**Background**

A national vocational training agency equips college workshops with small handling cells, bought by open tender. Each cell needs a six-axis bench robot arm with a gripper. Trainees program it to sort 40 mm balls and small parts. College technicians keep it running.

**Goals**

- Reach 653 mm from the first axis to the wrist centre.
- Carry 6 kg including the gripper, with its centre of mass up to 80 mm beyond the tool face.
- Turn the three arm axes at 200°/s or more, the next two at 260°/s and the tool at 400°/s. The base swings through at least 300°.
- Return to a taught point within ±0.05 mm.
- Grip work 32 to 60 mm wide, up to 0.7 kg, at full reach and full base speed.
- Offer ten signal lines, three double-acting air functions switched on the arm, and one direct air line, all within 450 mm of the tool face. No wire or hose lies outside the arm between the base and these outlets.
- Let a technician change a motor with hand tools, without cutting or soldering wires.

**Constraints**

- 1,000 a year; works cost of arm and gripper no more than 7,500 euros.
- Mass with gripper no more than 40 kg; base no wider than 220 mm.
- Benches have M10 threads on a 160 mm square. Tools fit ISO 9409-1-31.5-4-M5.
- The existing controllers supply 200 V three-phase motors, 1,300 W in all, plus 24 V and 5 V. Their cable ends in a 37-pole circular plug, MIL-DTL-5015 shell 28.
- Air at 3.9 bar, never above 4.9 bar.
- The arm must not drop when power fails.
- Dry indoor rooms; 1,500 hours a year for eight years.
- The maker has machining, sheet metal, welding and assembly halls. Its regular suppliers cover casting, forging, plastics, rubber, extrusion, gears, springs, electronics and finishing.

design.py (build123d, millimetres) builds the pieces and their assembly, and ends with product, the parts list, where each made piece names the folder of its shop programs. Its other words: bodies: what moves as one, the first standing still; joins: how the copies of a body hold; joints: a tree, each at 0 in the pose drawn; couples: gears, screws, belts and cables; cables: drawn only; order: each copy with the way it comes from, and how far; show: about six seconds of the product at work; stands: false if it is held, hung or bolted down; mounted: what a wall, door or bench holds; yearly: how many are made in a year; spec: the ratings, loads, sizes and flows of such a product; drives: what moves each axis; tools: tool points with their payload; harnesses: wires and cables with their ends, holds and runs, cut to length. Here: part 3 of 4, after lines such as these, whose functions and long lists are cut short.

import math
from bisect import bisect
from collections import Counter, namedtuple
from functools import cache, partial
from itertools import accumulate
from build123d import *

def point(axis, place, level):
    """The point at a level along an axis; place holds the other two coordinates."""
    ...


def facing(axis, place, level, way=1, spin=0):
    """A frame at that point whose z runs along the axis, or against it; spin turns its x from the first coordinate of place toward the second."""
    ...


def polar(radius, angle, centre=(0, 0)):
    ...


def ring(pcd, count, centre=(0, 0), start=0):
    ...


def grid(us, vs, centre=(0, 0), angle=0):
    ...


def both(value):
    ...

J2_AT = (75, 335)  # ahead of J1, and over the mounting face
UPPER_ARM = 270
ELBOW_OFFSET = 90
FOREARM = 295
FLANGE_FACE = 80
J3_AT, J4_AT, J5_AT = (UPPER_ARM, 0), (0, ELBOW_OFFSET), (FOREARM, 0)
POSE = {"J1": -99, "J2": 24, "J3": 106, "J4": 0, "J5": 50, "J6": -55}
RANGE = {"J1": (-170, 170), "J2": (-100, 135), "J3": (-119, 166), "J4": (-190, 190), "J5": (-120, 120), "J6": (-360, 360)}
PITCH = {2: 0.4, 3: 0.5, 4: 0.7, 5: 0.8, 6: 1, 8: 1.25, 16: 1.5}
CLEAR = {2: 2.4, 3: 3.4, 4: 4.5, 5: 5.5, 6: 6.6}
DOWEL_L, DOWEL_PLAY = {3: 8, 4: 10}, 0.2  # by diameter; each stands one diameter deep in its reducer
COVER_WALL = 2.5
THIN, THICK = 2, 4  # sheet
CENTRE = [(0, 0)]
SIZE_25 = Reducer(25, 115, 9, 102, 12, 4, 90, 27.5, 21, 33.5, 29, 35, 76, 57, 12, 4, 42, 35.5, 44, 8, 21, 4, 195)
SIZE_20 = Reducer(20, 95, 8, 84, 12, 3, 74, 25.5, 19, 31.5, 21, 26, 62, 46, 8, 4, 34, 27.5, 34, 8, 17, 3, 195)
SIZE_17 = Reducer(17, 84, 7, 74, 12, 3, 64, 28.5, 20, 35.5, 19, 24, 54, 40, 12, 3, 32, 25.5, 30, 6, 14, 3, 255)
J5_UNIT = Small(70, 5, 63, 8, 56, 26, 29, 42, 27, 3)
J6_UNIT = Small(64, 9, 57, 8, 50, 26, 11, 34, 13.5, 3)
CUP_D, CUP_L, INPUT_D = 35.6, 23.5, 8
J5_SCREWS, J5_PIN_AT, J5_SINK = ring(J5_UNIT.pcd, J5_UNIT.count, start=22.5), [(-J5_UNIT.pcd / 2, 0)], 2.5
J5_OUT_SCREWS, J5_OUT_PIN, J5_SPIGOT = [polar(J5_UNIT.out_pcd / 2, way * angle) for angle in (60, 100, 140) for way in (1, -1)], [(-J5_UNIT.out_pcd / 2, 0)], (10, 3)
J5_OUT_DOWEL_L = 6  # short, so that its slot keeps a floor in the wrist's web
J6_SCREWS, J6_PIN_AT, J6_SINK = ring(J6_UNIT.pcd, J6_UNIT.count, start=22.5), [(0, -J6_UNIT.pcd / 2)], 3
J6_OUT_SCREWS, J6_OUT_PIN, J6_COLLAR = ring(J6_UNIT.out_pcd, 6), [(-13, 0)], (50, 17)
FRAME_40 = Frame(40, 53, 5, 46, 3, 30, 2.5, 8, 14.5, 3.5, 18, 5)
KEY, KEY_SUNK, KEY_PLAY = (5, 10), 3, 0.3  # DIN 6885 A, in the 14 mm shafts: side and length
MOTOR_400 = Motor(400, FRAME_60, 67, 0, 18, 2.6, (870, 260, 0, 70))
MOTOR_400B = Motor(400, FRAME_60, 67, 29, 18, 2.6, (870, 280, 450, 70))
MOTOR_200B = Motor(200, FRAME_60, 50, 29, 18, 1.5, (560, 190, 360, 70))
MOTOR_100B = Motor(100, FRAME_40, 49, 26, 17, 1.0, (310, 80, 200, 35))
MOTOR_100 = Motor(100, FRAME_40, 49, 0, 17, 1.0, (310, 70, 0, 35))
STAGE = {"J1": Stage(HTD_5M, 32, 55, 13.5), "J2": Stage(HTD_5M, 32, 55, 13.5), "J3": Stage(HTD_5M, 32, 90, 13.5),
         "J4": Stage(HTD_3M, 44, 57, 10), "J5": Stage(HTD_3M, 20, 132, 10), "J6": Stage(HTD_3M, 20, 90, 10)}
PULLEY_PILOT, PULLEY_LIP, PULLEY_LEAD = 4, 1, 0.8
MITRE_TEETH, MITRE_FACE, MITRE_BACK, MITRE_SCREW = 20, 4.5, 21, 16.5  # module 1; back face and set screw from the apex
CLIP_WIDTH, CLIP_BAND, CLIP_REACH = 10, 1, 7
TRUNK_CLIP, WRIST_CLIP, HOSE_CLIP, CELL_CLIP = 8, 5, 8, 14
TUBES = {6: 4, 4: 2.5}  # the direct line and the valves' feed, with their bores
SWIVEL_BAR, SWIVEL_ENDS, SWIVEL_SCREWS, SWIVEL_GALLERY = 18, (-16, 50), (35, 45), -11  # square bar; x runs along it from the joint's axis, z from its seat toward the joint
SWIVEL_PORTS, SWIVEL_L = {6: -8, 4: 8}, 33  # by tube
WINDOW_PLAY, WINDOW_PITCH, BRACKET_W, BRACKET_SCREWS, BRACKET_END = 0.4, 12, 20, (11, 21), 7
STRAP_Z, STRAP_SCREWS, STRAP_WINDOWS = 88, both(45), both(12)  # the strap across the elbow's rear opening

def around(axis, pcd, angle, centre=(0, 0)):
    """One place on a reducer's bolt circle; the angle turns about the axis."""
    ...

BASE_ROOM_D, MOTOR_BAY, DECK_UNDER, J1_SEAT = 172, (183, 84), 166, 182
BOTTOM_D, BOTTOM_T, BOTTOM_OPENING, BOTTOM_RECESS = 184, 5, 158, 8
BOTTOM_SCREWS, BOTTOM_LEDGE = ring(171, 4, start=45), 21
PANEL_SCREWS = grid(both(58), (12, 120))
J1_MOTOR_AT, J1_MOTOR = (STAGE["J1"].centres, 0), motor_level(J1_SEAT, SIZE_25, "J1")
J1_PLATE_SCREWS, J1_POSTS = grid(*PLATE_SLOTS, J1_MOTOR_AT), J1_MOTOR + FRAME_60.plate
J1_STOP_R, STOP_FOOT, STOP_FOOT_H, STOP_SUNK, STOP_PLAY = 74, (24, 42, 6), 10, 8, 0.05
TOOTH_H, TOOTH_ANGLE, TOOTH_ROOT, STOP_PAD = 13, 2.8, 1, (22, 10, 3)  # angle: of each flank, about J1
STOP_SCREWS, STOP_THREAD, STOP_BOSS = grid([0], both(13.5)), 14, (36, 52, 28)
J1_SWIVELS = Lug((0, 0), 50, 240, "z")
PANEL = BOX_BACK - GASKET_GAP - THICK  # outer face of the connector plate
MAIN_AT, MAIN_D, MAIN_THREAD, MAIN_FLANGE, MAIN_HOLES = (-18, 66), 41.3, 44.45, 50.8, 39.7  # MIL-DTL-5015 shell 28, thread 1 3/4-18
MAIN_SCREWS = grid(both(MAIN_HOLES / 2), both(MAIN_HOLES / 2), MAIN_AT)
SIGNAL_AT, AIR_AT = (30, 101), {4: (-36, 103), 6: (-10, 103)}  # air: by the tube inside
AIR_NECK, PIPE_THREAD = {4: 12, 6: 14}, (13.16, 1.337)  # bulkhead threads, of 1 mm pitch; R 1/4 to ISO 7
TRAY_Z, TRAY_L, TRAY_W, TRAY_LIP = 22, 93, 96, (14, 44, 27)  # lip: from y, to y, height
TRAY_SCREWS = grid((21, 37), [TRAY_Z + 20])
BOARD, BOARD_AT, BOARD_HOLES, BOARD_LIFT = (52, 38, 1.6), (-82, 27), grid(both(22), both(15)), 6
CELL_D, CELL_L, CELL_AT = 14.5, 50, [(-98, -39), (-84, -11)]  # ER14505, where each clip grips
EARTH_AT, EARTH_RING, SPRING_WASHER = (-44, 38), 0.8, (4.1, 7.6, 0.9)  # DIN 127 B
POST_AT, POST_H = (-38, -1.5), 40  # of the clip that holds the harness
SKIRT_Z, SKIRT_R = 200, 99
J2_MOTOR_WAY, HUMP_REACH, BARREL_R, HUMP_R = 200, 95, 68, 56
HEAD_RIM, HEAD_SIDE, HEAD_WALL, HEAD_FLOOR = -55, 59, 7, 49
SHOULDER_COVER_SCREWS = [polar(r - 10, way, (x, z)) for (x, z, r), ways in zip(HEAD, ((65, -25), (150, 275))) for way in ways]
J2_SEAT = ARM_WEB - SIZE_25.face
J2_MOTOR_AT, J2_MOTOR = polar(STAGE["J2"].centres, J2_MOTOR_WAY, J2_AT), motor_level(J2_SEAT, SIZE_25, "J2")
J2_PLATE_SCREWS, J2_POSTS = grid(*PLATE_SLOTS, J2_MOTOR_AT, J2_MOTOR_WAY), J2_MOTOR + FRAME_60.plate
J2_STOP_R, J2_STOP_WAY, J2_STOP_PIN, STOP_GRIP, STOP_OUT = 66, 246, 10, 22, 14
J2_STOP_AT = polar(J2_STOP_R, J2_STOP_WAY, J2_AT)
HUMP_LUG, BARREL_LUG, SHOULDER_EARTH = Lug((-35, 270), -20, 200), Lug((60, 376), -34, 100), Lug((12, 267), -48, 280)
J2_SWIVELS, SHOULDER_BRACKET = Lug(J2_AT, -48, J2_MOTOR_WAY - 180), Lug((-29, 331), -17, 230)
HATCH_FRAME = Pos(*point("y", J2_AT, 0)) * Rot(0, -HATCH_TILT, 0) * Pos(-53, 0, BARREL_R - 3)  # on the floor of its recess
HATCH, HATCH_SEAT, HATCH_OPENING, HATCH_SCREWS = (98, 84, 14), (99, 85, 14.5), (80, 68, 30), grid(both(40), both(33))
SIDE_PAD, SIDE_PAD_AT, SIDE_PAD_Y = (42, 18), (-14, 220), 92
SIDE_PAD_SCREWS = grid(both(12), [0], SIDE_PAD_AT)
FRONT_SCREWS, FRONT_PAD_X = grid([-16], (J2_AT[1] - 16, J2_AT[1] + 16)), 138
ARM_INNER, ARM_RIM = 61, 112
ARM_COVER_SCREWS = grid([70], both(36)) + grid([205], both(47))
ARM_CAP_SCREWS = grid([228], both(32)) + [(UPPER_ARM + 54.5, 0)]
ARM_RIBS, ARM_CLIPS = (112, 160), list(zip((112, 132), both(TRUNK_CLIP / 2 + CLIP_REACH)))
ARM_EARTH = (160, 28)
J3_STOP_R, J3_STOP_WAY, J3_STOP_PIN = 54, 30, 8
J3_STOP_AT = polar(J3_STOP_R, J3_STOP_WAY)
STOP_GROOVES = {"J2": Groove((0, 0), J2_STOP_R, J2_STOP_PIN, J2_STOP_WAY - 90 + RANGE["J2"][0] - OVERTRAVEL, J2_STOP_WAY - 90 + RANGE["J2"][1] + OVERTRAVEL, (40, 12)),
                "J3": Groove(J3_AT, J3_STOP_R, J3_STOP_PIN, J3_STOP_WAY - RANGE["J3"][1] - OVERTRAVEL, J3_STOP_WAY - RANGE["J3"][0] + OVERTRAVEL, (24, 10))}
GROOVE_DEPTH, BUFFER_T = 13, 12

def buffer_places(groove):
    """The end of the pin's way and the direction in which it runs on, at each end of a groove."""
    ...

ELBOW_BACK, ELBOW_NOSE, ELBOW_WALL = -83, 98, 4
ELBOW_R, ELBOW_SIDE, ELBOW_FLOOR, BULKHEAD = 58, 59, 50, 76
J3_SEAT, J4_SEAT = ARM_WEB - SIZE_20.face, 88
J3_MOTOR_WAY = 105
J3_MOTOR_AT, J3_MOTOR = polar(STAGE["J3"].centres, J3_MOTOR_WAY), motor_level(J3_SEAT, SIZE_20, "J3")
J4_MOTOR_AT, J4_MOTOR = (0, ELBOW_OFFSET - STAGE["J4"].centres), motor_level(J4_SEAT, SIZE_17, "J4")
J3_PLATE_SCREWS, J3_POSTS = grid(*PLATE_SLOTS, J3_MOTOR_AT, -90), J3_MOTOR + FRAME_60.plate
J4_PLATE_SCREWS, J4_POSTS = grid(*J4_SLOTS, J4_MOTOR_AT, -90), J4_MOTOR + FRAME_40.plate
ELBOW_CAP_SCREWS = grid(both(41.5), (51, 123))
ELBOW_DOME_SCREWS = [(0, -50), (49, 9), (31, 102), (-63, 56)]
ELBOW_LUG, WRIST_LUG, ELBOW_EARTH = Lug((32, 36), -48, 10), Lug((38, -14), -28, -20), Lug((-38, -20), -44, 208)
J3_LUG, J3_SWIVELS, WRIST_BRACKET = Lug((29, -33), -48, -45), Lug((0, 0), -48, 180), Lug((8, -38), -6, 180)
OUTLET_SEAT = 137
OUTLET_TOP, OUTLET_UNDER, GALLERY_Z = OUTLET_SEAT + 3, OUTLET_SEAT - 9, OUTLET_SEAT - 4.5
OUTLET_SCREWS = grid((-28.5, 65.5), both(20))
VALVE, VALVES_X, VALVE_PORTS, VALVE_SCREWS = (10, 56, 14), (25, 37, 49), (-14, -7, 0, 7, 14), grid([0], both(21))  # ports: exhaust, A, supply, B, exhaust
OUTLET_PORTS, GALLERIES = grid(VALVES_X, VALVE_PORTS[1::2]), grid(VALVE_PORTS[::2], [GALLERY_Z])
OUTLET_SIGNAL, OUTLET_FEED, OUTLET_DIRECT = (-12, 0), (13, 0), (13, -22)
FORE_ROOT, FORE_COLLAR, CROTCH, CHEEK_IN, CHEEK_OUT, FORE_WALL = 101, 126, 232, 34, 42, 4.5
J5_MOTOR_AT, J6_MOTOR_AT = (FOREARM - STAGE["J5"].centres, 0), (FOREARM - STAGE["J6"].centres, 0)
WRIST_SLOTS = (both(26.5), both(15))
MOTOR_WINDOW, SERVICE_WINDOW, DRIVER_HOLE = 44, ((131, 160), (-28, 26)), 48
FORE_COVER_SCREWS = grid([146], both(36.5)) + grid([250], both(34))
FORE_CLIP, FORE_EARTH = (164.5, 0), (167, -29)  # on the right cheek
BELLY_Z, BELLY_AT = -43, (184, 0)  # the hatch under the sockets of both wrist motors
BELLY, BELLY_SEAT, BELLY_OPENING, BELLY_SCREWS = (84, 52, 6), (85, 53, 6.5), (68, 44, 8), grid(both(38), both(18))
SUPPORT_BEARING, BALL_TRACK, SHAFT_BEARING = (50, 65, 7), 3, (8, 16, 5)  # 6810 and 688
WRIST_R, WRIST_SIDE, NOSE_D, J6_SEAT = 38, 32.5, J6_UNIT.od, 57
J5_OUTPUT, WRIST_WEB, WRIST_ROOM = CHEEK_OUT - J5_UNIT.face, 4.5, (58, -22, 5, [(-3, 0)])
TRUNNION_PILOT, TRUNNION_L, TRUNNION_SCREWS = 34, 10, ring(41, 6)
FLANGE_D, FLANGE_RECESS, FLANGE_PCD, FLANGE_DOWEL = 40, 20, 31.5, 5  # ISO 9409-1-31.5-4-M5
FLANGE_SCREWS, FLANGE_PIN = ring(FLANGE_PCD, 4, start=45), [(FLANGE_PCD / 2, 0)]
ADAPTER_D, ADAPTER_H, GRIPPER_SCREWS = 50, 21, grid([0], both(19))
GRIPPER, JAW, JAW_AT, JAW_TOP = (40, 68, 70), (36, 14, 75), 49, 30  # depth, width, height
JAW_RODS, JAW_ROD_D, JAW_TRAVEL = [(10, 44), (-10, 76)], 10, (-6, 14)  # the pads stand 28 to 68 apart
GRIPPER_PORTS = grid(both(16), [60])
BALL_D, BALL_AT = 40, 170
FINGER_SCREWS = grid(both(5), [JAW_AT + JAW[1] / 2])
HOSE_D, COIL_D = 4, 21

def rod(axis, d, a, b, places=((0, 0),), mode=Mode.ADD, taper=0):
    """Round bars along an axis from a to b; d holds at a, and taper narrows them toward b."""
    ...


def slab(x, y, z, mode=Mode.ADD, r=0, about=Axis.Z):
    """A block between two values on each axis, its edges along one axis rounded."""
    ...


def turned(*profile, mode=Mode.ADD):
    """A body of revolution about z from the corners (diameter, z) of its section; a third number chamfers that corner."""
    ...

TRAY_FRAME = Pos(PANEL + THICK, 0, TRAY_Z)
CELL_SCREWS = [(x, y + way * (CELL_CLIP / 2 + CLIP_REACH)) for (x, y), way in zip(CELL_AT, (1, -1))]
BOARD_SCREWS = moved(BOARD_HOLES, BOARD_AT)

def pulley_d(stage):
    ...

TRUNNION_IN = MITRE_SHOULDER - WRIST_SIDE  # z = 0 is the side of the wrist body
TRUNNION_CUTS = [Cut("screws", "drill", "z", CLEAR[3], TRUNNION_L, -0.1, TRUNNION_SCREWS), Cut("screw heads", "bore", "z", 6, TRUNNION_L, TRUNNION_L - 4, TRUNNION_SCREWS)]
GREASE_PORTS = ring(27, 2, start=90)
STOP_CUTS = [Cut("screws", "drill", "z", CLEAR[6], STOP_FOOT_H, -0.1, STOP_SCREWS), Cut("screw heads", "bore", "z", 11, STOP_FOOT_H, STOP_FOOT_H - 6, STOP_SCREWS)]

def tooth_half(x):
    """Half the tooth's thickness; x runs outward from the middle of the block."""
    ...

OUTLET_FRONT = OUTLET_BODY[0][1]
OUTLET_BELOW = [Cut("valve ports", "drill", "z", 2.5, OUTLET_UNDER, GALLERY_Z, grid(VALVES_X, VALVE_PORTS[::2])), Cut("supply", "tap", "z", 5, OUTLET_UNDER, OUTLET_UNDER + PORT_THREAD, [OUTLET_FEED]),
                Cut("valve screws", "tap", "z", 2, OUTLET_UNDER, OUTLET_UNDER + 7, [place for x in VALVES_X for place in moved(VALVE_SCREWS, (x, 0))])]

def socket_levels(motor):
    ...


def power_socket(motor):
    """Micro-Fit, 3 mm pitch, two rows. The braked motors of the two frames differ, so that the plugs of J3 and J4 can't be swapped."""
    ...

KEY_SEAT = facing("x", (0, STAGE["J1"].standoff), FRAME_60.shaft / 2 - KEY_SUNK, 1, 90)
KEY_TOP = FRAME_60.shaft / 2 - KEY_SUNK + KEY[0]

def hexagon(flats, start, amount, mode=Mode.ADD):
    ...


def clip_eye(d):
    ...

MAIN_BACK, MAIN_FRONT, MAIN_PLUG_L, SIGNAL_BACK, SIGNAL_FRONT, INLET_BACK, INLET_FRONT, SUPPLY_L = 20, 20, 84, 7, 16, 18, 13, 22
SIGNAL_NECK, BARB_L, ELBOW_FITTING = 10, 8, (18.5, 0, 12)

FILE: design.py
def make_main_connector():
    with BuildPart() as receptacle:
        with BuildSketch():
            RectangleRounded(MAIN_FLANGE, MAIN_FLANGE, 4)
            with GridLocations(MAIN_HOLES, MAIN_HOLES, 2, 2):
                Circle(CLEAR[3] / 2, mode=Mode.SUBTRACT)
        extrude(amount=3)
        turned((0, -MAIN_BACK), (MAIN_D, -MAIN_BACK, 6), (MAIN_D, 1), (MAIN_THREAD, 1), (MAIN_THREAD, MAIN_FRONT), (MAIN_D - 4, MAIN_FRONT), (MAIN_D - 4, 6), (0, 6))
    return receptacle.part


def make_main_plug():
    with BuildPart() as plug:
        turned((0, 6), (MAIN_D - 4, 6), (MAIN_D - 4, MAIN_FRONT), (MAIN_THREAD, MAIN_FRONT), (MAIN_THREAD, 7), (50, 7, 1), (50, 30, 1), (42, 30), (42, 58), (46, 58), (46, 70, 1), (32, 72), (30, MAIN_PLUG_L), (0, MAIN_PLUG_L))
        rod("z", 4, 10, 27, ring(52, 18), Mode.SUBTRACT)
    return plug.part


@cache
def make_signal_socket():
    """It goes through its panel from the inside, which is z = 0, so that its leads pass neither hole nor nut."""
    with BuildPart() as socket:
        hexagon(18, 0, -4)
        turned((0, -SIGNAL_BACK), (16, -SIGNAL_BACK, 0.8), (16, SIGNAL_NECK), (15, SIGNAL_NECK), (15, SIGNAL_FRONT, 0.5), (12, SIGNAL_FRONT), (12, SIGNAL_FRONT - 8), (8, SIGNAL_FRONT - 8), (8, SIGNAL_FRONT - 1), (0, SIGNAL_FRONT - 1))
    return socket.part


@cache
def make_panel_nut(d):
    with BuildPart() as nut:
        hexagon(d + 3, 0, 4)
        Hole(d / 2)
    return nut.part


def make_air_inlet(tube):
    neck = AIR_NECK[tube]
    with BuildPart() as inlet:
        hexagon(17, 0, INLET_FRONT)
        turned((0, -INLET_BACK), (neck - 3, -INLET_BACK, 0.5), (neck - 3, -12), (neck, -12), (neck, 0), (0, 0))
        rod("z", tube - 1, -INLET_BACK, INLET_FRONT, mode=Mode.SUBTRACT)
        rod("z", tube, -INLET_BACK, -4, mode=Mode.SUBTRACT)
        rod("z", PIPE_THREAD[0], INLET_FRONT, 3, mode=Mode.SUBTRACT)
    return inlet.part


@cache
def make_supply_fitting():
    with BuildPart() as fitting:
        hexagon(17, 0, 6)
        turned((0, -8), (PIPE_THREAD[0], -8, 0.8), (PIPE_THREAD[0], 3), (16, 3), (16, SUPPLY_L, 1), (0, SUPPLY_L))
        Hole(3)
    return fitting.part


@cache
def make_rotary_fitting(tube):
    with BuildPart() as fitting:
        hexagon(tube + 8, 0, 15)
        turned((0, -4), (5, -4, 0.5), (5, 2), (tube + 6, 2), (tube + 6, SWIVEL_L, 0.8), (0, SWIVEL_L))
        rod("z", 2.5, -4, SWIVEL_L, mode=Mode.SUBTRACT)
        rod("z", tube, SWIVEL_L, SWIVEL_L - 16, mode=Mode.SUBTRACT)
    return fitting.part


@cache
def make_barb(tube):
    stem = {4: 3.3, 6: 4.9}[tube]  # for bores of 2.5 and 4
    with BuildPart() as barb:
        hexagon(7, 0, 3)
        turned((0, -4), (5, -4, 0.5), (5, 2), (stem, 2), (stem, BARB_L, 0.4), (0, BARB_L))
        Hole(1)
    return barb.part


@cache
def make_port_plug():
    with BuildPart() as plug:
        turned((0, -4), (5, -4, 0.5), (5, 0), (7, 0), (7, 2, 0.4), (0, 2))
        hexagon(2.5, 2, -2, Mode.SUBTRACT)
    return plug.part


@cache
def make_elbow_fitting():
    reach, _, high = ELBOW_FITTING
    with BuildPart() as elbow:
        hexagon(8, 0, 4)
        turned((0, -4), (5, -4, 0.5), (5, 4), (10, 4), (10, high + 6, 1.5), (0, high + 6))
        rod("x", 8.5, 0, reach, [(0, high)])
        rod("z", 2.5, -4, high, mode=Mode.SUBTRACT)
        rod("x", HOSE_D, -1.5, reach, [(0, high)], Mode.SUBTRACT)
    return elbow.part


@cache
def make_valve():
    """Its ports lie on z = 0, and it has a pilot coil at each end."""
    width, length, height = VALVE
    with BuildPart() as valve:
        slab(both(width / 2), both(length / 2), (0, -height), r=1)
        rod("z", CLEAR[2], 0, -height, VALVE_SCREWS, Mode.SUBTRACT)
        rod("z", 2.5, 0, -3, grid([0], VALVE_PORTS), Mode.SUBTRACT)
    return valve.part


@cache
def make_silencer():
    with BuildPart() as silencer:
        turned((2.5, -4), (5, -4, 0.5), (5, 0), (7, 0), (7, 4, 0.8), (0, 4), (0, 1), (2.5, 1))
        hexagon(2.5, 4, -2, Mode.SUBTRACT)
    return silencer.part


PISTON_D, PISTON, PINION_D = 16, (-7, -1), 9.4


def make_gripper_body():
    depth, width, height = GRIPPER
    top, (piston, rack) = ADAPTER_H + height, JAW_RODS
    with BuildPart() as gripper:
        slab(both(depth / 2), both(width / 2), (ADAPTER_H, top), r=2, about=Axis.Y)
        for way in (1, -1):
            rod("y", JAW_ROD_D + 0.1, *both(width), [(way * x, z) for x, z in JAW_RODS], Mode.SUBTRACT)
            rod("y", PISTON_D + 0.1, PISTON[0] + JAW_TRAVEL[0], PISTON[1] + JAW_TRAVEL[1], [(way * piston[0], piston[1])], Mode.SUBTRACT)
            for z in (ADAPTER_H + 7, top - 7):  # grooves for switches
                slab((way * (depth / 2 - 2), way * depth), both(width), (z - 1.5, z + 1.5), Mode.SUBTRACT)
        rod("z", PINION_D + 0.2, rack[1] - 6.1, rack[1] + 6.1, mode=Mode.SUBTRACT)
        rod("z", CLEAR[5], 0, top, GRIPPER_SCREWS, Mode.SUBTRACT)
        rod("z", 9, ADAPTER_H + 40, top, GRIPPER_SCREWS, Mode.SUBTRACT)
        rod("z", FLANGE_DOWEL, 0, ADAPTER_H + 5, FLANGE_PIN, Mode.SUBTRACT)
        rod("x", 5, depth / 2, depth / 2 - 5, GRIPPER_PORTS, Mode.SUBTRACT)
    return gripper.part


@cache
def make_gripper_jaw():
    depth, thick, height = JAW
    with BuildPart() as jaw:
        slab(both(depth / 2), (JAW_AT, JAW_AT + thick), (JAW_TOP, JAW_TOP + height), r=3, about=Axis.Y)
        rod("y", JAW_ROD_D, JAW_AT, -31, JAW_RODS)
        rod("y", PISTON_D, *PISTON, JAW_RODS[:1])
        rod("z", 4, JAW_TOP + height, JAW_TOP + height - 8, FINGER_SCREWS, Mode.SUBTRACT)
    return jaw.part


def make_gripper_pinion():
    with BuildPart() as pinion:
        rod("z", PINION_D, JAW_RODS[1][1] - 6, JAW_RODS[1][1] + 6)
    return pinion.part


def make_ball():
    with BuildPart() as ball:
        Sphere(BALL_D / 2)
    return ball.part


# ---------------------------------------------------------------- the links in their pose
BASE = Location()
SHOULDER = Rot(0, 0, POSE["J1"])
UPPER = SHOULDER * Pos(*point("y", J2_AT, 0)) * Rot(0, POSE["J2"] - 90, 0)
HOUSING = UPPER * Pos(UPPER_ARM, 0, 0) * Rot(0, POSE["J3"], 0)
FORK = HOUSING * Pos(0, 0, ELBOW_OFFSET) * Rot(POSE["J4"], 0, 0)
WRIST = FORK * Pos(FOREARM, 0, 0) * Rot(0, POSE["J5"], 0)
TOOL = WRIST * facing("x", (0, 0), FLANGE_FACE, 1, POSE["J6"] + 90)
AXES = {"J1": ("base", "shoulder", SHOULDER, "z"), "J2": ("shoulder", "upper arm", UPPER, "y"), "J3": ("upper arm", "elbow", HOUSING, "y"),
        "J4": ("elbow", "forearm", FORK, "x"), "J5": ("forearm", "wrist", WRIST, "y"), "J6": ("wrist", "tool", TOOL, "z")}
# Rated and peak are the reducer's; rated is less on J3 and J4, whose motors give 45 and 16 N m through the gearing. All but J1 and J4 have the high-torque series.
HIGH_TORQUE = ("J2", "J3", "J5", "J6")
Drive = namedtuple("Drive", "motor ratio rated peak speed")
DRIVES = {"J1": Drive(MOTOR_400, 100, 67, 157, 262.5), "J2": Drive(MOTOR_400B, 120, 87, 217, 240), "J3": Drive(MOTOR_200B, 100, 45, 107, 300),
          "J4": Drive(MOTOR_100B, 80, 16, 43, 300), "J5": Drive(MOTOR_100, 80, 10, 30, 300), "J6": Drive(MOTOR_100, 50, 7, 23, 480)}


def at(frame, *place):
    return [round(v, 4) for v in (frame * Pos(*place)).position] if place else at(frame, 0, 0, 0)


def way(frame, *direction):
    return [round(v, 6) for v in (frame * Pos(*(direction or (0, 0, 1)))).position - frame.position]


# ---------------------------------------------------------------- fitting the pieces, in the order of assembly
PIECES, PLACES, BODIES = {}, {}, {"base": []}
JOINS, JOINTS, COUPLES, ORDER, SOCKETS, HOLDS = [], [], [], [], {}, {}
WHITE, BLUE = "#e9ebe4", "#2f5896"
CAST, ALLOY, SHEET, STEEL = "aluminium A356", "aluminium 6061-T6", "mild steel S235", "steel C45"  # the castings are treated to T6


def put(piece, body_name, *places):
    """Places copies of a piece on a body, and gives their names."""
    first = len(PLACES.setdefault(piece, [])) + 1
    PLACES[piece] += places
    names = [f"{piece}-{first + k}" for k in range(len(places))]
    BODIES.setdefault(body_name, []).extend(names)
    return names


def made(piece, material, finish, body_name, *places):
    PIECES[piece] = {"folder": piece.lower().replace(" ", "_"), "material": material, "finish": finish}
    return put(piece, body_name, *places)


def bought(piece, sold_as, body_name, *places, **facts):
    PIECES[piece] = {"bought": sold_as, **facts}
    return put(piece, body_name, *places)


def threads(axis, d, start, end, places=CENTRE, male=False, pitch=None):
    return [{"male": male, "d": d, "pitch": pitch or PITCH[d], "from": point(axis, p, start), "to": point(axis, p, end)} for p in places]


def step(copies, direction, travel=60):
    return {"put": copies, "from": direction, "travel": travel}


def group(name, steps, direction=None, travel=200, path=None):
    return [{"group": name, "steps": steps}, {"put": ["@" + name], "path": path} if path else step(["@" + name], direction, travel)]


def screws(size, length, body_name, frame, axis, places, level, side=1, flanged=False):
    """The step that drives screws whose heads bear at a level, from one side along the axis."""
    name, standard, facts = "Screw", "ISO4762", {}
    if flanged:
        name, standard, facts = "Flanged screw", "flanged button head screw 10.9,", dict(material="alloy steel", threads=threads("z", size, 0, -length, male=True))
    copies = bought(f"{name} M{size}x{length}", f"{standard} M{size}x{length}", body_name, *[frame * facing(axis, p, level, side) for p in places], finish="blackened steel", **facts)
    return step(copies, way(frame, *point(axis, (0, 0), side)), 220)


def dowel(d, length, body_name, place):
    """It is shut in between two blind holes, or a hole and a slot."""
    pin = bought(f"Dowel {d}x{length}", f"ISO2338 {d}x{length}", body_name, place)
    return step(pin, way(place))


def reducer_dowel(d, body_name, frame, places, face, side):
    """It stands one diameter out of a face, on the reducer's side."""
    return dowel(d, DOWEL_L[d], body_name, frame * facing("z", places[0], face - side * (DOWEL_L[d] - d), side))


def output_dowel(unit, body_name, output, side=1):
    """It goes into the reducer's output before the link comes over it, or from the other side into the slot of a link that is there first."""
    place = output * facing("z", around("z", unit.out_pcd, 180 / unit.out_count)[0], unit.face - unit.pin)
    return dowel(unit.pin, DOWEL_L[unit.pin], body_name, place) | {"from": way(place, 0, 0, side)}


def link(piece, body_name, frame):
    return made(piece, CAST, f"{WHITE} paint", body_name, frame)


def stop_pin(d, body_name, place, seat):
    length = STOP_GRIP + STOP_OUT
    pin = bought(f"Stop pin {d}x{length}", f"hardened dowel pin ISO 8734 {d} m6 x {length}", body_name, place, material="bearing steel", finish="bright steel")
    JOINS.append([pin[0], seat, "press"])
    return step(pin, way(place))


def buffers(piece, body_name, seat, *places):
    pads = made(piece, "rubber NBR", "black rubber", body_name, *places)  # 90 Shore A
    JOINS.extend([pad, seat, "glue"] for pad in pads)
    return [step([pad], way(place)) for pad, place in zip(pads, places)]


def earth_screw(length, body_name, place):
    """A screw and spring washer over the ring terminal of an earth wire, on bare metal."""
    washer = bought("Spring washer", "spring lock washer M4, DIN 127 B", body_name, place * Pos(0, 0, EARTH_RING), material="spring steel", finish="zinc steel")
    return [step(washer, way(place)), screws(4, length, body_name, place, "z", CENTRE, EARTH_RING + SPRING_WASHER[2])]


def open_clip(hold, d, body_name, place):
    copy = bought(f"Clip {d:g}", f"nylon cable clamp for {d:g} mm, rubber-lined, band 10 wide, M4 eye", body_name, place, material="PA6", finish="black plastic", grams=1)
    HOLDS[hold] = {"by": copy[0], "at": at(place, *clip_eye(d)), "along": way(place, 0, 1, 0)}
    return step(copy, way(place), 120)


def clip(hold, d, body_name, place, length=8):
    """A P-clip and its screw."""
    return [open_clip(hold, d, body_name, place), screws(4, length, body_name, place, "z", CENTRE, 2 * CLIP_BAND)]


def on_lug(frame, lug, turn=0):
    return frame * facing(lug.axis, lug.at, lug.seat, -1, turn)


def plug_holder(piece, body_name, place, reaches, aside=0):
    """A bracket and its screws; it comes in aside of its place, past a boss of the cover."""
    return [{"put": made(piece, SHEET, "zinc steel", body_name, place), "path": [way(place, 0, aside, 2), way(place, 0, 0, 120)]}, screws(4, 8, body_name, place, "z", grid(reaches, [0]), THIN)]


def standoffs(size, length, body_name, *places):
    posts = bought(f"Standoff M{size}x{length}", f"brass spacer stud M{size} x {length}, male and female", body_name, *places, material="brass", finish="nickel",
                   threads=threads("z", size, 0, 2 - 2 * size, male=True) + threads("z", size, length, length + 1 - 2 * size))
    return step(posts, way(places[0]), 120)


def spindle(name, on, frame):
    JOINTS.append({"name": name, "type": "hinge", "on": on, "moves": name, "at": at(frame), "axis": way(frame)})


def reducer(joint, kind, holder, driven, seat, output, grams, output_threads, input_threads=(), sense=-1, finish="grey steel"):
    """The three parts of a strain wave unit, each on the body that carries it."""
    drive = DRIVES[joint]
    sold_as = f"strain wave reducer, {'high-torque ' * (joint in HIGH_TORQUE)}{kind}, {drive.ratio} to 1, sealed, with crossed roller bearing"
    parts = (bought(f"{joint} reducer housing", sold_as, holder, seat, material="alloy steel", finish=finish, grams=grams[0])
             + bought(f"{joint} reducer output", sold_as, driven, output, material="bearing steel", finish="bright steel", grams=grams[1], threads=output_threads)
             + bought(f"{joint} wave generator", sold_as, f"{joint} input", seat, material="alloy steel", finish="bright steel", grams=grams[2], threads=list(input_threads)))
    spindle(f"{joint} input", holder, seat)
    COUPLES.append({"follows": f"{joint} input", "drive": joint, "ratio": sense * drive.ratio, "between": [parts[2], parts[1]], "unit": True})
    return parts


def hollow_reducer(joint, unit, holder, driven, seat, output, grams, sense=-1):
    """A hollow unit with its pulley, its flange screws, and the liner of its bore."""
    belt = STAGE[joint].belt
    parts = reducer(joint, f"hollow unit {unit.size}", holder, driven, seat, output, grams,
                    threads("z", unit.out_screw, unit.face, unit.face - 2 * unit.out_screw, ring(unit.out_pcd, unit.out_count)),
                    threads("z", 3, -unit.tail, 5 - unit.tail, ring(unit.in_pcd, 6)), sense)
    shaft = PLACES[f"{joint} wave generator"][0] = seat * Rot(0, 0, -{"J2": J2_MOTOR_WAY, "J3": J3_MOTOR_WAY}.get(joint, 0))
    back = shaft * Pos(0, 0, PULLEY_PILOT - unit.tail - belt.face)
    pulley = made(f"Input pulley {unit.size}", ALLOY, "aluminium", f"{joint} input", back)
    steps = [{"put": parts}, step(pulley, way(seat, 0, 0, -1)), screws(3, belt.face, f"{joint} input", back, "z", ring(unit.in_pcd, 6), 0, -1)]
    liner = made(f"Cable liner {unit.size}", "acetal (POM)", "white plastic", driven, output * Pos(0, 0, unit.face))
    return [reducer_dowel(unit.pin, holder, seat, around("z", unit.pcd, 180 / unit.count), 0, 1), *group(f"{joint} reducer", steps, way(seat)),
            screws(unit.screw, 2 * unit.flange - 2, holder, seat, "z", ring(unit.pcd, unit.count), unit.flange), step(liner, way(seat), 120)]


def output_screws(unit, body_name, output):
    return screws(unit.out_screw, 2 * unit.web - 2, body_name, output, "z", ring(unit.out_pcd, unit.out_count), unit.face + unit.web)


def stock_pulley(stage, frame, body_name, place, flanged=True):
    """A bought pulley, with a set screw on the shaft's flat, or on its key and another square to it."""
    belt, length, tips = stage.belt, {3: 4, 4: 12}[frame.screw], {"x": frame.flat} if frame.flat else {"x": KEY_TOP, "y": frame.shaft / 2}
    sold_as = f"timing pulley HTD {belt.pitch}M, {stage.teeth} teeth, {belt.width} mm belt, bore {frame.shaft}" + " with keyway" * (not frame.flat) + ", without flanges" * (not flanged)
    pulley = bought(f"{'Pulley' if flanged else 'Plain pulley'} {stage.teeth}T", sold_as, body_name, place,
                    material="aluminium 6061", finish="aluminium", grams=round(pulley_d(stage) ** 2 * belt.hub / 520),
                    threads=[thread for axis in tips for thread in threads(axis, frame.screw, max(tips[axis], frame.shaft / 2), pulley_d(stage) / 2 - belt.depth)])
    return [step(pulley, way(place)), *[step(bought(f"Set screw M{frame.screw}x{length}", f"ISO4026 M{frame.screw}x{length}", body_name, place * facing(axis, (0, 0), tip + length)),
                                             way(place, *point(axis, (0, 0), 1))) for axis, tip in tips.items()]]


def servo(joint, holder, flange, plate_name, driven, socket_turn=0, belt_turn=0):
    """A servo motor with its plate, pulley and belt. The flange's z is the shaft, and its x, turned by belt_turn, points away from the driven pulley."""
    motor, stage = DRIVES[joint].motor, STAGE[joint]
    frame, case, rotor = motor.frame, flange * Rot(0, 0, socket_turn), flange * Rot(0, 0, belt_turn)
    sold_as = (f"AC servo motor for {joint}, 200 V {motor.watts} W, top speed at least {DRIVES[joint].speed * DRIVES[joint].ratio / 6:.0f} rpm, {frame.side} frame, short shaft with {'flat' if frame.flat else 'keyway'}, 17-bit absolute encoder"
               + ", 24 V spring brake" * bool(motor.brake) + ", bus terminator" * (joint == "J6"))
    parts = (bought(f"{joint} motor stator", sold_as, holder, case, material="steel", finish="black paint", grams=motor.grams[0])
             + bought(f"{joint} motor rotor", sold_as, f"{joint} rotor", rotor, material="steel", finish="bright steel", grams=motor.grams[1])
             + (bought(f"{joint} brake", sold_as, holder, case, material="steel", finish="grey steel", grams=motor.grams[2]) if motor.brake else [])
             + bought(f"{joint} encoder", sold_as, holder, case, material="PBT-GF30", finish="#a02820 plastic", grams=motor.grams[3]))
    spindle(f"{joint} rotor", holder, flange)
    for end, on, plug, level in zip(("power", "encoder"), (parts[2 if motor.brake else 0], parts[-1]), (power_socket(motor)[0], "JST PH 6"), socket_levels(motor)):
        SOCKETS[f"{joint} {end}"] = {"on": on, "by": plug, "at": at(case, frame.side / 2, 0, level), "out": way(case, 1, 0, 0), "row": way(case, 0, 1, 0)}
    key = [] if frame.flat else [step(bought("Key", f"parallel key DIN6885 A {KEY[0]} x {KEY[0]} x {KEY[1]}, steel C45", f"{joint} rotor", rotor * KEY_SEAT, material=STEEL, finish="bright steel"), way(rotor * KEY_SEAT))]
    return [{"put": made(plate_name, ALLOY, "aluminium", holder, flange)}, step(parts, way(flange, 0, 0, -1)),
            screws(frame.screw, frame.flange + frame.plate, holder, flange, "z", ring(frame.pcd, 4, start=45), -frame.flange, -1),
            *key, *stock_pulley(stage, frame, f"{joint} rotor", rotor * Pos(0, 0, stage.standoff)), belt_on(joint, holder, rotor, driven)]


def belt_on(joint, holder, flange, driven):
    stage = STAGE[joint]
    length = 2 * stage.centres + stage.teeth * stage.belt.pitch
    belt = bought(f"Belt {length}x{stage.belt.width} {stage.teeth}T", f"timing belt round-tooth {stage.belt.pitch} mm, {stage.belt.width} wide, endless, {length} long", holder,
                  flange * Pos(0, 0, stage.standoff), material="rubber", finish="black rubber", grams=round(length * stage.belt.width * stage.belt.pitch / 1300), flexible=True)
    COUPLES.append({"follows": f"{joint} rotor", "drive": driven, "belt": belt[0]})
    return step(belt, way(flange))  # its loop is hung over the motor pulley's flange; slack, it slips onto the driven pulley, which has none, and the plate slides out to tighten it


for joint, (on, moves, frame, axis) in AXES.items():
    JOINTS.append({"name": joint, "type": "hinge", "on": on, "moves": moves, "at": at(frame), "axis": way(frame, *point(axis, (0, 0), 1)), "range": [end - POSE[joint] for end in RANGE[joint]]})

# base and J1
j1_output, j1_flange = SHOULDER * Pos(0, 0, J1_SEAT), facing("z", J1_MOTOR_AT, J1_MOTOR)
stop_block, UP, DOWN = facing("z", (-J1_STOP_R, 0), J1_SEAT - STOP_SUNK, 1, 180), [0, 0, 1], [0, 0, -1]
stop_pads = [stop_block * Pos(0, side * tooth_half(0), STOP_FOOT_H + TOOTH_H / 2 + TOOTH_ROOT / 2) * Rot(0, 0, side * TOOTH_ANGLE) * Rot(-90 * side, 0, 0) for side in (1, -1)]
ORDER += [{"put": made("Base", CAST, f"{BLUE} paint", "base", BASE)},
          *hollow_reducer("J1", SIZE_25, "base", "shoulder", Pos(0, 0, J1_SEAT), j1_output, (1428, 420, 200)),
          *group("J1 stop", [{"put": made("J1 stop block", STEEL, "blackened steel", "base", stop_block)}, *buffers("J1 buffer", "base", "J1 stop block-1", *stop_pads)], UP),
          screws(6, 16, "base", stop_block, "z", STOP_SCREWS, STOP_CUTS[1].to),
          *group("J1 motor", servo("J1", "base", j1_flange, "Main motor plate", "J1 input", -90), path=[[0, 0, -25], [-35, 0, 0], [0, 0, -160]]),
          screws(4, 16, "base", BASE, "z", J1_PLATE_SCREWS, J1_MOTOR, -1, flanged=True)]

# shoulder and J2
j2_output, j2_flange = UPPER * facing("y", (0, 0), J2_SEAT), SHOULDER * facing("y", J2_MOTOR_AT, J2_MOTOR, 1, J2_MOTOR_WAY)
striker, LEFT, RIGHT = SHOULDER * facing("z", (J1_STOP_R, 0), SKIRT_Z + STOP_SUNK, -1), way(SHOULDER, 0, 1, 0), way(SHOULDER, 0, -1, 0)
ORDER += [output_dowel(SIZE_25, "shoulder", j1_output),
          *group("shoulder", [{"put": link("Shoulder", "shoulder", SHOULDER)},
                              step(put("J1 stop block", "shoulder", striker), DOWN), screws(6, 16, "shoulder", striker, "z", STOP_SCREWS, STOP_CUTS[1].to),
                              stop_pin(J2_STOP_PIN, "shoulder", SHOULDER * facing("y", J2_STOP_AT, HEAD_SIDE - STOP_GRIP), "Shoulder-1")], UP),
          output_screws(SIZE_25, "shoulder", j1_output),
          *hollow_reducer("J2", SIZE_25, "shoulder", "upper arm", SHOULDER * facing("y", J2_AT, J2_SEAT), j2_output, (1428, 420, 200)),
          *group("J2 motor", servo("J2", "shoulder", j2_flange, "Main motor plate", "J2 input"), RIGHT), screws(4, 16, "shoulder", SHOULDER, "y", J2_PLATE_SCREWS, J2_MOTOR, -1, flanged=True),
          screws(4, 6, "shoulder", SHOULDER, "y", SIDE_PAD_SCREWS, SIDE_PAD_Y), screws(4, 6, "shoulder", SHOULDER, "x", FRONT_SCREWS, FRONT_PAD_X)]

# upper arm
j3_output, j3_flange = UPPER * facing("y", J3_AT, J3_SEAT), HOUSING * facing("y", J3_MOTOR_AT, J3_MOTOR, 1, -90)
arm_steps = [{"put": link("Upper arm", "upper arm", UPPER)}]
for joint, groove in STOP_GROOVES.items():
    arm_steps += buffers(f"{joint} buffer", "upper arm", "Upper arm-1",
                         *[UPPER * facing("y", polar((groove.pin + groove.buffer[0]) / 2, angle, place), ARM_INNER + GROOVE_DEPTH, -1, angle) for place, angle in buffer_places(groove)])
ORDER += [output_dowel(SIZE_25, "upper arm", j2_output), *group("upper arm", arm_steps, LEFT), output_screws(SIZE_25, "upper arm", j2_output),
          output_dowel(SIZE_20, "upper arm", j3_output, -1)]

# elbow housing with J3, J4 and the valves
j4_output, j4_flange = FORK * facing("x", (0, 0), J4_SEAT), HOUSING * facing("x", J4_MOTOR_AT, J4_MOTOR, 1, -90)
AHEAD, BEHIND, OVER, UNDER = way(HOUSING, 1, 0, 0), way(HOUSING, -1, 0, 0), way(HOUSING), way(HOUSING, 0, 0, -1)
M5_PORT, NUT = dict(material="brass", finish="nickel", threads=threads("z", 5, 0, -4, male=True)), dict(material="brass", finish="nickel")
PIECES["Signal socket"] = dict(bought="flange socket M12 A, 12 pins, rear mounting, M16 x 1.5 neck, with leads, 30 V, 1.5 A", material="brass", finish="nickel", grams=18,
                               threads=threads("z", 16, 0, SIGNAL_NECK, male=True))

ORDER += [*group("elbow", [{"put": link("Elbow housing", "elbow", HOUSING)}, stop_pin(J3_STOP_PIN, "elbow", HOUSING * facing("y", J3_STOP_AT, ELBOW_SIDE - STOP_GRIP), "Elbow housing-1"),
                           *hollow_reducer("J3", SIZE_20, "elbow", "upper arm", HOUSING * facing("y", (0, 0), J3_SEAT), j3_output, (938, 276, 150), sense=1)], RIGHT),
          output_screws(SIZE_20, "upper arm", j3_output),
          *group("J4 motor", servo("J4", "elbow", j4_flange, "J4 motor plate", "J4 input", -90), path=[way(HOUSING, 0, -2, 0), way(HOUSING, 0, 0, 46), way(HOUSING, -200, 0, 0)]),
          *hollow_reducer("J4", SIZE_17, "elbow", "forearm", HOUSING * facing("x", J4_AT, J4_SEAT), j4_output, (680, 200, 120)),
          screws(3, 12, "elbow", HOUSING, "x", J4_PLATE_SCREWS, J4_MOTOR, -1, flanged=True),
          *group("J3 motor", servo("J3", "elbow", j3_flange, "Main motor plate", "J3 input", belt_turn=270 - J3_MOTOR_WAY), RIGHT),
          screws(4, 16, "elbow", HOUSING, "y", J3_PLATE_SCREWS, J3_MOTOR, -1, flanged=True),
          *group("outlet block", [
              {"put": made("Outlet block", ALLOY, "aluminium", "elbow", HOUSING)},
              step(put("Signal socket", "elbow", HOUSING * facing("z", OUTLET_SIGNAL, OUTLET_SEAT)), UNDER),
              step(bought("Panel nut M16", "panel nut M16 x 1.5", "elbow", HOUSING * facing("z", OUTLET_SIGNAL, OUTLET_TOP), threads=threads("z", 16, 0, 4), **NUT), OVER),
              *[step(bought(f"Barb {tube}", f"hose barb M5 for {tube} mm PU tube, with sealing ring", "elbow", HOUSING * facing("z", place, OUTLET_UNDER, -1), grams=2, **M5_PORT), UNDER)
                for tube, place in ((4, OUTLET_FEED), (6, OUTLET_DIRECT))],
              step(bought("Port plug", "screw plug M5, with sealing ring", "elbow", HOUSING * facing("x", GALLERIES[1], OUTLET_FRONT), grams=1, **M5_PORT)
                   + bought("Silencer", "sintered exhaust silencer M5", "elbow", *[HOUSING * facing("x", p, OUTLET_FRONT) for p in GALLERIES[::2]], grams=1, **M5_PORT), AHEAD),
              step(bought("Valve", "pneumatic solenoid valve 5/2, 10 mm, base mounted with gasket, two coils 24 V DC, with leads", "elbow", *[HOUSING * Pos(x, 0, OUTLET_UNDER) for x in VALVES_X],
                          material="aluminium", finish="light grey plastic", grams=35), UNDER),
              screws(2, 20, "elbow", HOUSING, "z", OUTLET_BELOW[2].places, OUTLET_UNDER - VALVE[2], -1)], OVER),
          screws(3, 8, "elbow", HOUSING, "z", OUTLET_SCREWS, OUTLET_TOP)]

# forearm
ORDER += [output_dowel(SIZE_17, "forearm", j4_output),
          *group("forearm", [{"put": link("Forearm", "forearm", FORK)},
                             step(bought("Face seal", "axial lip seal 80 x 90 x 3.5", "forearm", FORK * facing("x", (0, 0), 0), material="rubber NBR", finish="black rubber", grams=4), BEHIND)], AHEAD),
          output_screws(SIZE_17, "forearm", j4_output),
          step(bought("Hole plug", f"snap-in hole plug {DRIVER_HOLE} mm", "forearm", FORK * facing("x", (0, 0), CROTCH), material="LDPE", finish=f"{WHITE} plastic", grams=4), AHEAD, 120)]
JOINS += [["Hole plug-1", "Forearm-1", "snap"], ["Face seal-1", "Forearm-1", "press"]]  # the seal holds by its own stretch


# wrist: J5 from the left cheek, J6 from the right one through the cross shaft and the mitre gears
def mitre_gear(body_name, apex):
    gear = bought("Mitre gear", f"mitre gear module 1, {MITRE_TEETH} teeth, bore 8, case hardened and lapped, run in NLGI 0 grease", body_name, apex, material="case-hardening steel 16MnCr5",
                  finish="blackened steel", grams=18, threads=threads("x", 3, INPUT_D / 2, INPUT_D, [(0, MITRE_SCREW)]))
    screw = put("Set screw M3x4", body_name, apex * facing("x", (0, MITRE_SCREW), FRAME_40.flat + 4))
    shim = bought("Shim ring", "shim ring 8 x 10 x 0.5, steel, chosen from 0.3 to 0.7 in steps of 0.05", body_name, apex * Pos(0, 0, MITRE_BACK), material="steel", finish="bright steel")
    return [step(shim, way(apex, 0, 0, -1)), step(gear, way(apex, 0, 0, -1)), step(screw, way(apex, 1, 0, 0))]


def bearing(name, sold_as, inner, journal, outer, place, **facts):
    """inner and outer: the bodies that carry the rings. The inner ring is pressed on its journal, and the outer one slides into its seat."""
    rings = [bought(f"{name} {part} ring", sold_as, body_name, place, **facts)[0] for part, body_name in (("inner", inner), ("outer", outer))]
    JOINS.append([rings[0], journal, "press"])
    return rings


def shaft_bearing(level, side):
    return step(bearing("Shaft bearing", "deep groove ball bearing 688-2RS, 8 x 16 x 5, sealed, 1.3 kN", "cross shaft", "Cross shaft-1", "wrist", trunnion * Pos(0, 0, level),
                        material="bearing steel", finish="bright steel", grams=2), side)


j5_seat, j5_output, j6_seat = FORK * facing("y", J5_AT, CHEEK_OUT, -1), WRIST * facing("y", (0, 0), CHEEK_OUT, -1), WRIST * facing("x", (0, 0), J6_SEAT)
j5_flange, j6_flange = FORK * facing("y", J5_MOTOR_AT, CHEEK_OUT, 1, 180), FORK * facing("y", J6_MOTOR_AT, -CHEEK_OUT, -1, 180)
cross, trunnion, mesh = FORK * facing("y", J5_AT, 0, -1), WRIST * facing("y", (0, 0), -WRIST_SIDE, -1), 180 / MITRE_TEETH - POSE["J5"]
spindle("cross shaft", "wrist", trunnion)
ORDER += [step(link("Wrist body", "wrist", WRIST), AHEAD, 120),
          dowel(J5_UNIT.pin, J5_OUT_DOWEL_L, "wrist", j5_output * facing("z", J5_OUT_PIN[0], J5_UNIT.face - J5_UNIT.pin + J5_OUT_DOWEL_L, -1)),
          reducer_dowel(J5_UNIT.pin, "forearm", j5_seat, J5_PIN_AT, 0, -1),
          *group("J5 reducer", [{"put": reducer("J5", "unit 14 with input flange", "forearm", "wrist", j5_seat, j5_output, (290, 130, 45), threads("z", 3, J5_UNIT.face, J5_UNIT.face - 6, J5_OUT_SCREWS), sense=1)},
                                *stock_pulley(STAGE["J5"], FRAME_40, "J5 input", FORK * facing("y", J5_AT, CHEEK_OUT + STAGE["J5"].standoff), flanged=False)], LEFT),
          screws(3, 10, "forearm", j5_seat, "z", J5_SCREWS, J5_SINK - J5_UNIT.flange, -1), screws(3, 10, "wrist", j5_output, "z", J5_OUT_SCREWS, J5_UNIT.face + WRIST_WEB),
          reducer_dowel(J6_UNIT.pin, "wrist", j6_seat, J6_PIN_AT, 0, 1),
          *group("J6 reducer", [{"put": reducer("J6", "shaft-input unit 14", "wrist", "tool", j6_seat, TOOL * Pos(0, 0, J6_SEAT - FLANGE_FACE), (300, 110, 50),
                                                threads("z", 3, J6_UNIT.face, J6_UNIT.face - 6, J6_OUT_SCREWS), finish="blackened steel")},
                                *mitre_gear("J6 input", WRIST * facing("x", (0, 0), 0, 1, mesh))], way(TOOL)),
          screws(3, 12, "wrist", j6_seat, "z", J6_SCREWS, J6_UNIT.flange - J6_SINK),
          *group("trunnion", [{"put": made("Wrist trunnion", STEEL, "blackened steel", "wrist", trunnion)},
                              step(bearing("Support bearing", "deep groove ball bearing 50 x 65 x 7, sealed, 6.1 kN", "wrist", "Wrist trunnion-1", "forearm",
                                           trunnion * Pos(0, 0, TRUNNION_L - 1 - SUPPORT_BEARING[2]), material="bearing steel", finish="bright steel", grams=26), LEFT),
                              *group("cross shaft", [{"put": made("Cross shaft", STEEL, "blackened steel", "cross shaft", cross)}, shaft_bearing(TRUNNION_L - SHAFT_BEARING[2], LEFT)], RIGHT),
                              shaft_bearing(TRUNNION_IN, LEFT), *mitre_gear("cross shaft", cross),
                              *stock_pulley(STAGE["J6"], FRAME_40, "cross shaft", cross * Pos(0, 0, CHEEK_OUT + STAGE["J6"].standoff), flanged=False)], RIGHT),
          screws(3, 12, "wrist", trunnion, "z", TRUNNION_SCREWS, TRUNNION_CUTS[1].to),
          step(put("Port plug", "wrist", *[trunnion * Pos(*place, TRUNNION_L) for place in GREASE_PORTS]), RIGHT)]  # once the backlash is checked and the grease is in
PLACES["J6 wave generator"] = [j6_seat * Rot(0, 0, mesh)]
COUPLES.append({"follows": "cross shaft", "drive": "J6 input", "ratio": -1, "between": ["Mitre gear-2", "Mitre gear-1"]})
for joint, flange, turn, driven in (("J5", j5_flange, -90, "J5 input"), ("J6", j6_flange, 90, "cross shaft")):
    ORDER += [*group(f"{joint} motor", servo(joint, "forearm", flange, "Wrist motor plate", driven, turn), way(flange)),
              screws(3, 12, "forearm", flange, "z", grid(*WRIST_SLOTS), FRAME_40.plate, flanged=True)]
for couple in COUPLES:
    if "belt" in couple:
        couple["between"] = [next(name for name in BODIES[couple[role]] if "ulley" in name) for role in ("follows", "drive")]

# brackets of the plug pairs
hump_bracket, barrel_bracket = on_lug(SHOULDER, SHOULDER_BRACKET, SHOULDER_BRACKET.way), on_lug(HOUSING, WRIST_BRACKET, WRIST_BRACKET.way)
strap = HOUSING * facing("x", (0, STRAP_Z), ELBOW_BACK, -1)
ORDER += [*plug_holder("Shoulder plug bracket", "shoulder", hump_bracket, BRACKET_SCREWS, 5), *plug_holder("Elbow plug bracket", "elbow", barrel_bracket, BRACKET_SCREWS, -5)]

# The connector plate with the battery tray is wired on the bench: the base harness goes through the main connector's hole ahead of it, and is plugged, clipped and earthed.
# Its free end is then drawn up through J1 while the plate slides in. The plate draws out on its harness like a drawer for a change of cells.
panel, tray_top, REAR, FRONT = facing("x", (0, 0), PANEL), TRAY_Z + THICK, [-1, 0, 0], [1, 0, 0]
cells = [facing("x", (y, tray_top + clip_eye(CELL_CLIP)[2]), -90) for x, y in CELL_AT]
base_clip, base_clip_screw = clip("base", TRUNK_CLIP, "base", facing("z", POST_AT, tray_top + POST_H, 1, -25))
ORDER += [*group("connector plate", [
              {"put": made("Connector plate", SHEET, f"{BLUE} paint", "base", panel)},
              step(made("Panel gasket", "foam", "black rubber", "base", panel * Pos(0, 0, THICK)), FRONT),  # closed-cell EPDM, self-adhesive
              step(bought("Spacer washer", "washer 4.3 x 9 x 1, steel, self-adhesive", "base", *[facing("x", p, PANEL + THICK) for p in PANEL_SCREWS], material="steel", finish="zinc steel"), FRONT),
              step(made("Battery tray", SHEET, "zinc steel", "base", TRAY_FRAME), FRONT), screws(3, 8, "base", BASE, "x", TRAY_SCREWS, PANEL + 2 * THICK),
              standoffs(3, BOARD_LIFT, "base", *[facing("z", p, tray_top) for p in BOARD_SCREWS]),
              step(made("Battery board", "FR4", "green", "base", facing("z", BOARD_AT, tray_top + BOARD_LIFT)), UP), screws(3, 5, "base", BASE, "z", BOARD_SCREWS, tray_top + BOARD_LIFT + BOARD[2]),
              *clip("first cell", CELL_CLIP, "base", facing("z", CELL_SCREWS[0], tray_top, 1, 90), 6), *clip("second cell", CELL_CLIP, "base", facing("z", CELL_SCREWS[1], tray_top, 1, -90), 6),
              step(bought("Backup cell", "lithium cell ER14505, 3.6 V, with leads", "base", *cells, material="steel", finish="#1c74c4 plastic", grams=19), FRONT),
              standoffs(4, POST_H, "base", facing("z", POST_AT, tray_top)),
              step(bought("Main connector", "circular receptacle MIL-DTL-5015 shell 28, 37 pins, 250 V, 13 A, potted", "base", facing("x", MAIN_AT, PANEL, -1), material="aluminium", finish="#8a7440 paint",
                          grams=90, threads=threads("z", MAIN_THREAD, 4, MAIN_FRONT, male=True, pitch=1.41)), REAR),
              screws(3, 6, "base", BASE, "x", MAIN_SCREWS, PANEL - 3, -1),
              step(put("Signal socket", "base", facing("x", SIGNAL_AT, PANEL + THICK, -1)), FRONT), step(put("Panel nut M16", "base", facing("x", SIGNAL_AT, PANEL, -1)), REAR),
              *[fit for tube, neck in AIR_NECK.items() for fit in (
                  step(bought(f"Air inlet {tube}", f"push-in bulkhead connector M{neck} x 1, {tube} mm tube to Rc 1/4, 10 bar", "base", facing("x", AIR_AT[tube], PANEL, -1), material="brass", finish="nickel", grams=25,
                              threads=threads("z", neck, 0, -12, male=True, pitch=1) + threads("z", PIPE_THREAD[0], INLET_FRONT, 3, pitch=PIPE_THREAD[1])), REAR),
                  step(bought(f"Panel nut M{neck}", f"panel nut M{neck} x 1", "base", facing("x", AIR_AT[tube], PANEL + THICK), threads=threads("z", neck, 0, 4, pitch=1), **NUT), FRONT))],
              step(bought("Supply fitting", "push-in connector R 1/4, for 10 mm tube, 10 bar", "base", *[facing("x", p, PANEL - INLET_FRONT, -1) for p in AIR_AT.values()], material="brass", finish="black plastic",
                          grams=20, threads=threads("z", PIPE_THREAD[0], 0, -8, male=True, pitch=PIPE_THREAD[1])), REAR),
              base_clip, base_clip_screw, *earth_screw(6, "base", facing("z", EARTH_AT, tray_top))], REAR),
          screws(4, 12, "base", BASE, "x", PANEL_SCREWS, PANEL, -1),
          step(bought("Main plug", "circular plug MIL-DTL-5015 shell 28, 37 sockets, of the controller's cable", "base", facing("x", MAIN_AT, PANEL, -1), material="aluminium", finish="#8a7440 paint",
                      grams=160, threads=threads("z", MAIN_THREAD, 7, MAIN_FRONT, pitch=1.41)), REAR)]  # only its coupling nut turns
PIECES[f"Clip {CELL_CLIP}"]["flexible"] = True  # its band springs open round the cell, which is 0.2 to 0.5 larger
JOINS += [[f"Backup cell-{k}", f"Clip {CELL_CLIP}-{k}", "clamp"] for k in (1, 2)]
JOINS += [[stuck, "Connector plate-1", "glue"] for stuck in ("Panel gasket-1", *[f"Spacer washer-{k}" for k in range(1, 5)])]

# the other harnesses are drawn through the joints; the clips go round them, and are screwed down once the joints have been swept
EARTHS = {"shoulder": on_lug(SHOULDER, SHOULDER_EARTH), "upper arm": UPPER * facing("y", ARM_EARTH, ARM_RIM),
          "elbow": on_lug(HOUSING, ELBOW_EARTH), "forearm": FORK * facing("y", FORE_EARTH, -CHEEK_OUT, -1)}
arm_clips = [UPPER * facing("y", (x, z), ARM_RIM, 1, math.copysign(90, z)) for x, z in ARM_CLIPS]
ORDER += [open_clip(hold, TRUNK_CLIP, "upper arm", place) for hold, place in zip(("lower arm", "upper arm"), arm_clips)]
clips = [clip("hump", TRUNK_CLIP, "shoulder", on_lug(SHOULDER, HUMP_LUG, 200)), clip("barrel", TRUNK_CLIP, "shoulder", on_lug(SHOULDER, BARREL_LUG, 50)),
         clip("elbow", TRUNK_CLIP, "elbow", on_lug(HOUSING, ELBOW_LUG, 45)), clip("wrist", WRIST_CLIP, "elbow", on_lug(HOUSING, WRIST_LUG)),
         clip("J3", TRUNK_CLIP, "elbow", on_lug(HOUSING, J3_LUG, 285)), clip("forearm", WRIST_CLIP, "forearm", FORK * facing("y", FORE_CLIP, -CHEEK_OUT, -1))]
ORDER += [*[lay for lay, _ in clips], *[fix for _, fix in clips], *[fit for body_name, place in EARTHS.items() for fit in earth_screw(8, body_name, place)],
          *plug_holder("Plug strap", "elbow", strap, STRAP_SCREWS)]

# The hoses are pushed through beside the wires, and into each swivel block before it is screwed down. In the upper arm a hose's clip shares its screw with one of the harness's.
clips = [clip(f"tube {tube}", tube, "upper arm", place * Pos(0, 0, 2 * CLIP_BAND) * Rot(0, 0, 180), 12) for tube, place in zip(TUBES, arm_clips)]
ORDER += [lay for lay, _ in clips]
for joint, body_name, frame, mount, side in (("J1", "base", BASE, J1_SWIVELS, 1), ("J2", "shoulder", SHOULDER, J2_SWIVELS, -1), ("J3", "elbow", HOUSING, J3_SWIVELS, 1)):
    place = frame * facing(mount.axis, mount.at, mount.seat, 1, mount.way)
    steps = [{"put": made("Swivel block", ALLOY, "aluminium", body_name, place)}]
    for tube, x in SWIVEL_PORTS.items():
        port, side_port = place * Pos(side * x, 0, 0), place * facing("y", (side * x, SWIVEL_GALLERY), SWIVEL_BAR / 2)
        fitting = bought(f"Rotary fitting {tube}", f"rotary push-in fitting M5, {tube} mm tube, on ball bearings, 500 rpm, 10 bar", body_name, port, grams=17, **M5_PORT)
        barb = put(f"Barb {tube}", body_name, side_port)
        SOCKETS[f"{joint} swivel {tube}"] = {"on": fitting[0], "by": "fitting", "at": at(port, 0, 0, SWIVEL_L), "out": way(port)}
        SOCKETS[f"{joint} barb {tube}"] = {"on": barb[0], "by": "fitting", "at": at(side_port, 0, 0, BARB_L), "out": way(side_port)}
        steps += [step(fitting, way(port)), step(barb, way(side_port))]
    ORDER += [*group(f"{joint} swivel block", steps, path=[way(place, 0, 0, -2), way(place, -3, 3, 0), way(place, 0, 0, -120)]), screws(4, 25, body_name, place, "z", grid(SWIVEL_SCREWS, [0]), -SWIVEL_BAR, -1)]
ORDER += [fix for _, fix in clips]

# covers: the standard build, without gaskets under them
COVER, hatch, belly, other_side = ("ABS", f"{WHITE} plastic"), SHOULDER * HATCH_FRAME, FORK * facing("z", BELLY_AT, BELLY_Z, -1), FORK * Rot(180, 0, 0)
cover_screws = partial(screws, flanged=True)
ORDER += [step(made("Bottom plate", SHEET, "zinc steel", "base", Pos(0, 0, BOTTOM_RECESS - BOTTOM_T)), DOWN), cover_screws(4, 10, "base", BASE, "z", BOTTOM_SCREWS, BOTTOM_RECESS - BOTTOM_T, -1),
          step(made("Shoulder hatch", SHEET, f"{WHITE} paint", "shoulder", hatch), way(hatch)), cover_screws(4, 10, "shoulder", hatch, "z", HATCH_SCREWS, THIN),
          step(made("Shoulder cover", *COVER, "shoulder", SHOULDER), RIGHT), cover_screws(4, 10, "shoulder", SHOULDER, "y", SHOULDER_COVER_SCREWS, HEAD_RIM - COVER_WALL, -1),
          step(made("Arm cover", *COVER, "upper arm", UPPER), LEFT), step(made("Arm cap", *COVER, "upper arm", UPPER), LEFT),
          cover_screws(4, 10, "upper arm", UPPER, "y", ARM_COVER_SCREWS + ARM_CAP_SCREWS, ARM_RIM + COVER_WALL),
          step(made("Elbow cap", *COVER, "elbow", HOUSING), BEHIND), cover_screws(3, 8, "elbow", HOUSING, "x", ELBOW_CAP_SCREWS, ELBOW_BACK - COVER_WALL, -1),
          step(made("Elbow dome", *COVER, "elbow", HOUSING), RIGHT), cover_screws(3, 8, "elbow", HOUSING, "y", ELBOW_DOME_SCREWS, -ELBOW_SIDE - COVER_WALL, -1),
          step(made("Forearm hatch", ALLOY, f"{WHITE} paint", "forearm", belly), way(belly)), cover_screws(3, 8, "forearm", belly, "z", BELLY_SCREWS, THIN)]
for side in (FORK, other_side):
    ORDER += [step(made("Forearm cover", *COVER, "forearm", side), way(side, 0, 1, 0)), cover_screws(3, 8, "forearm", side, "y", FORE_COVER_SCREWS, CHEEK_OUT + COVER_WALL)]

# tool flange and gripper
GRIPPER_SOLD = dict(material="aluminium", finish="aluminium")
GRIPPER_NAME = f"wide parallel air gripper, bore {PISTON_D}, stroke 40, two cylinders with rack and pinion"
OUT, jaws = way(TOOL), {"right jaw": TOOL, "left jaw": TOOL * Rot(0, 0, 180)}
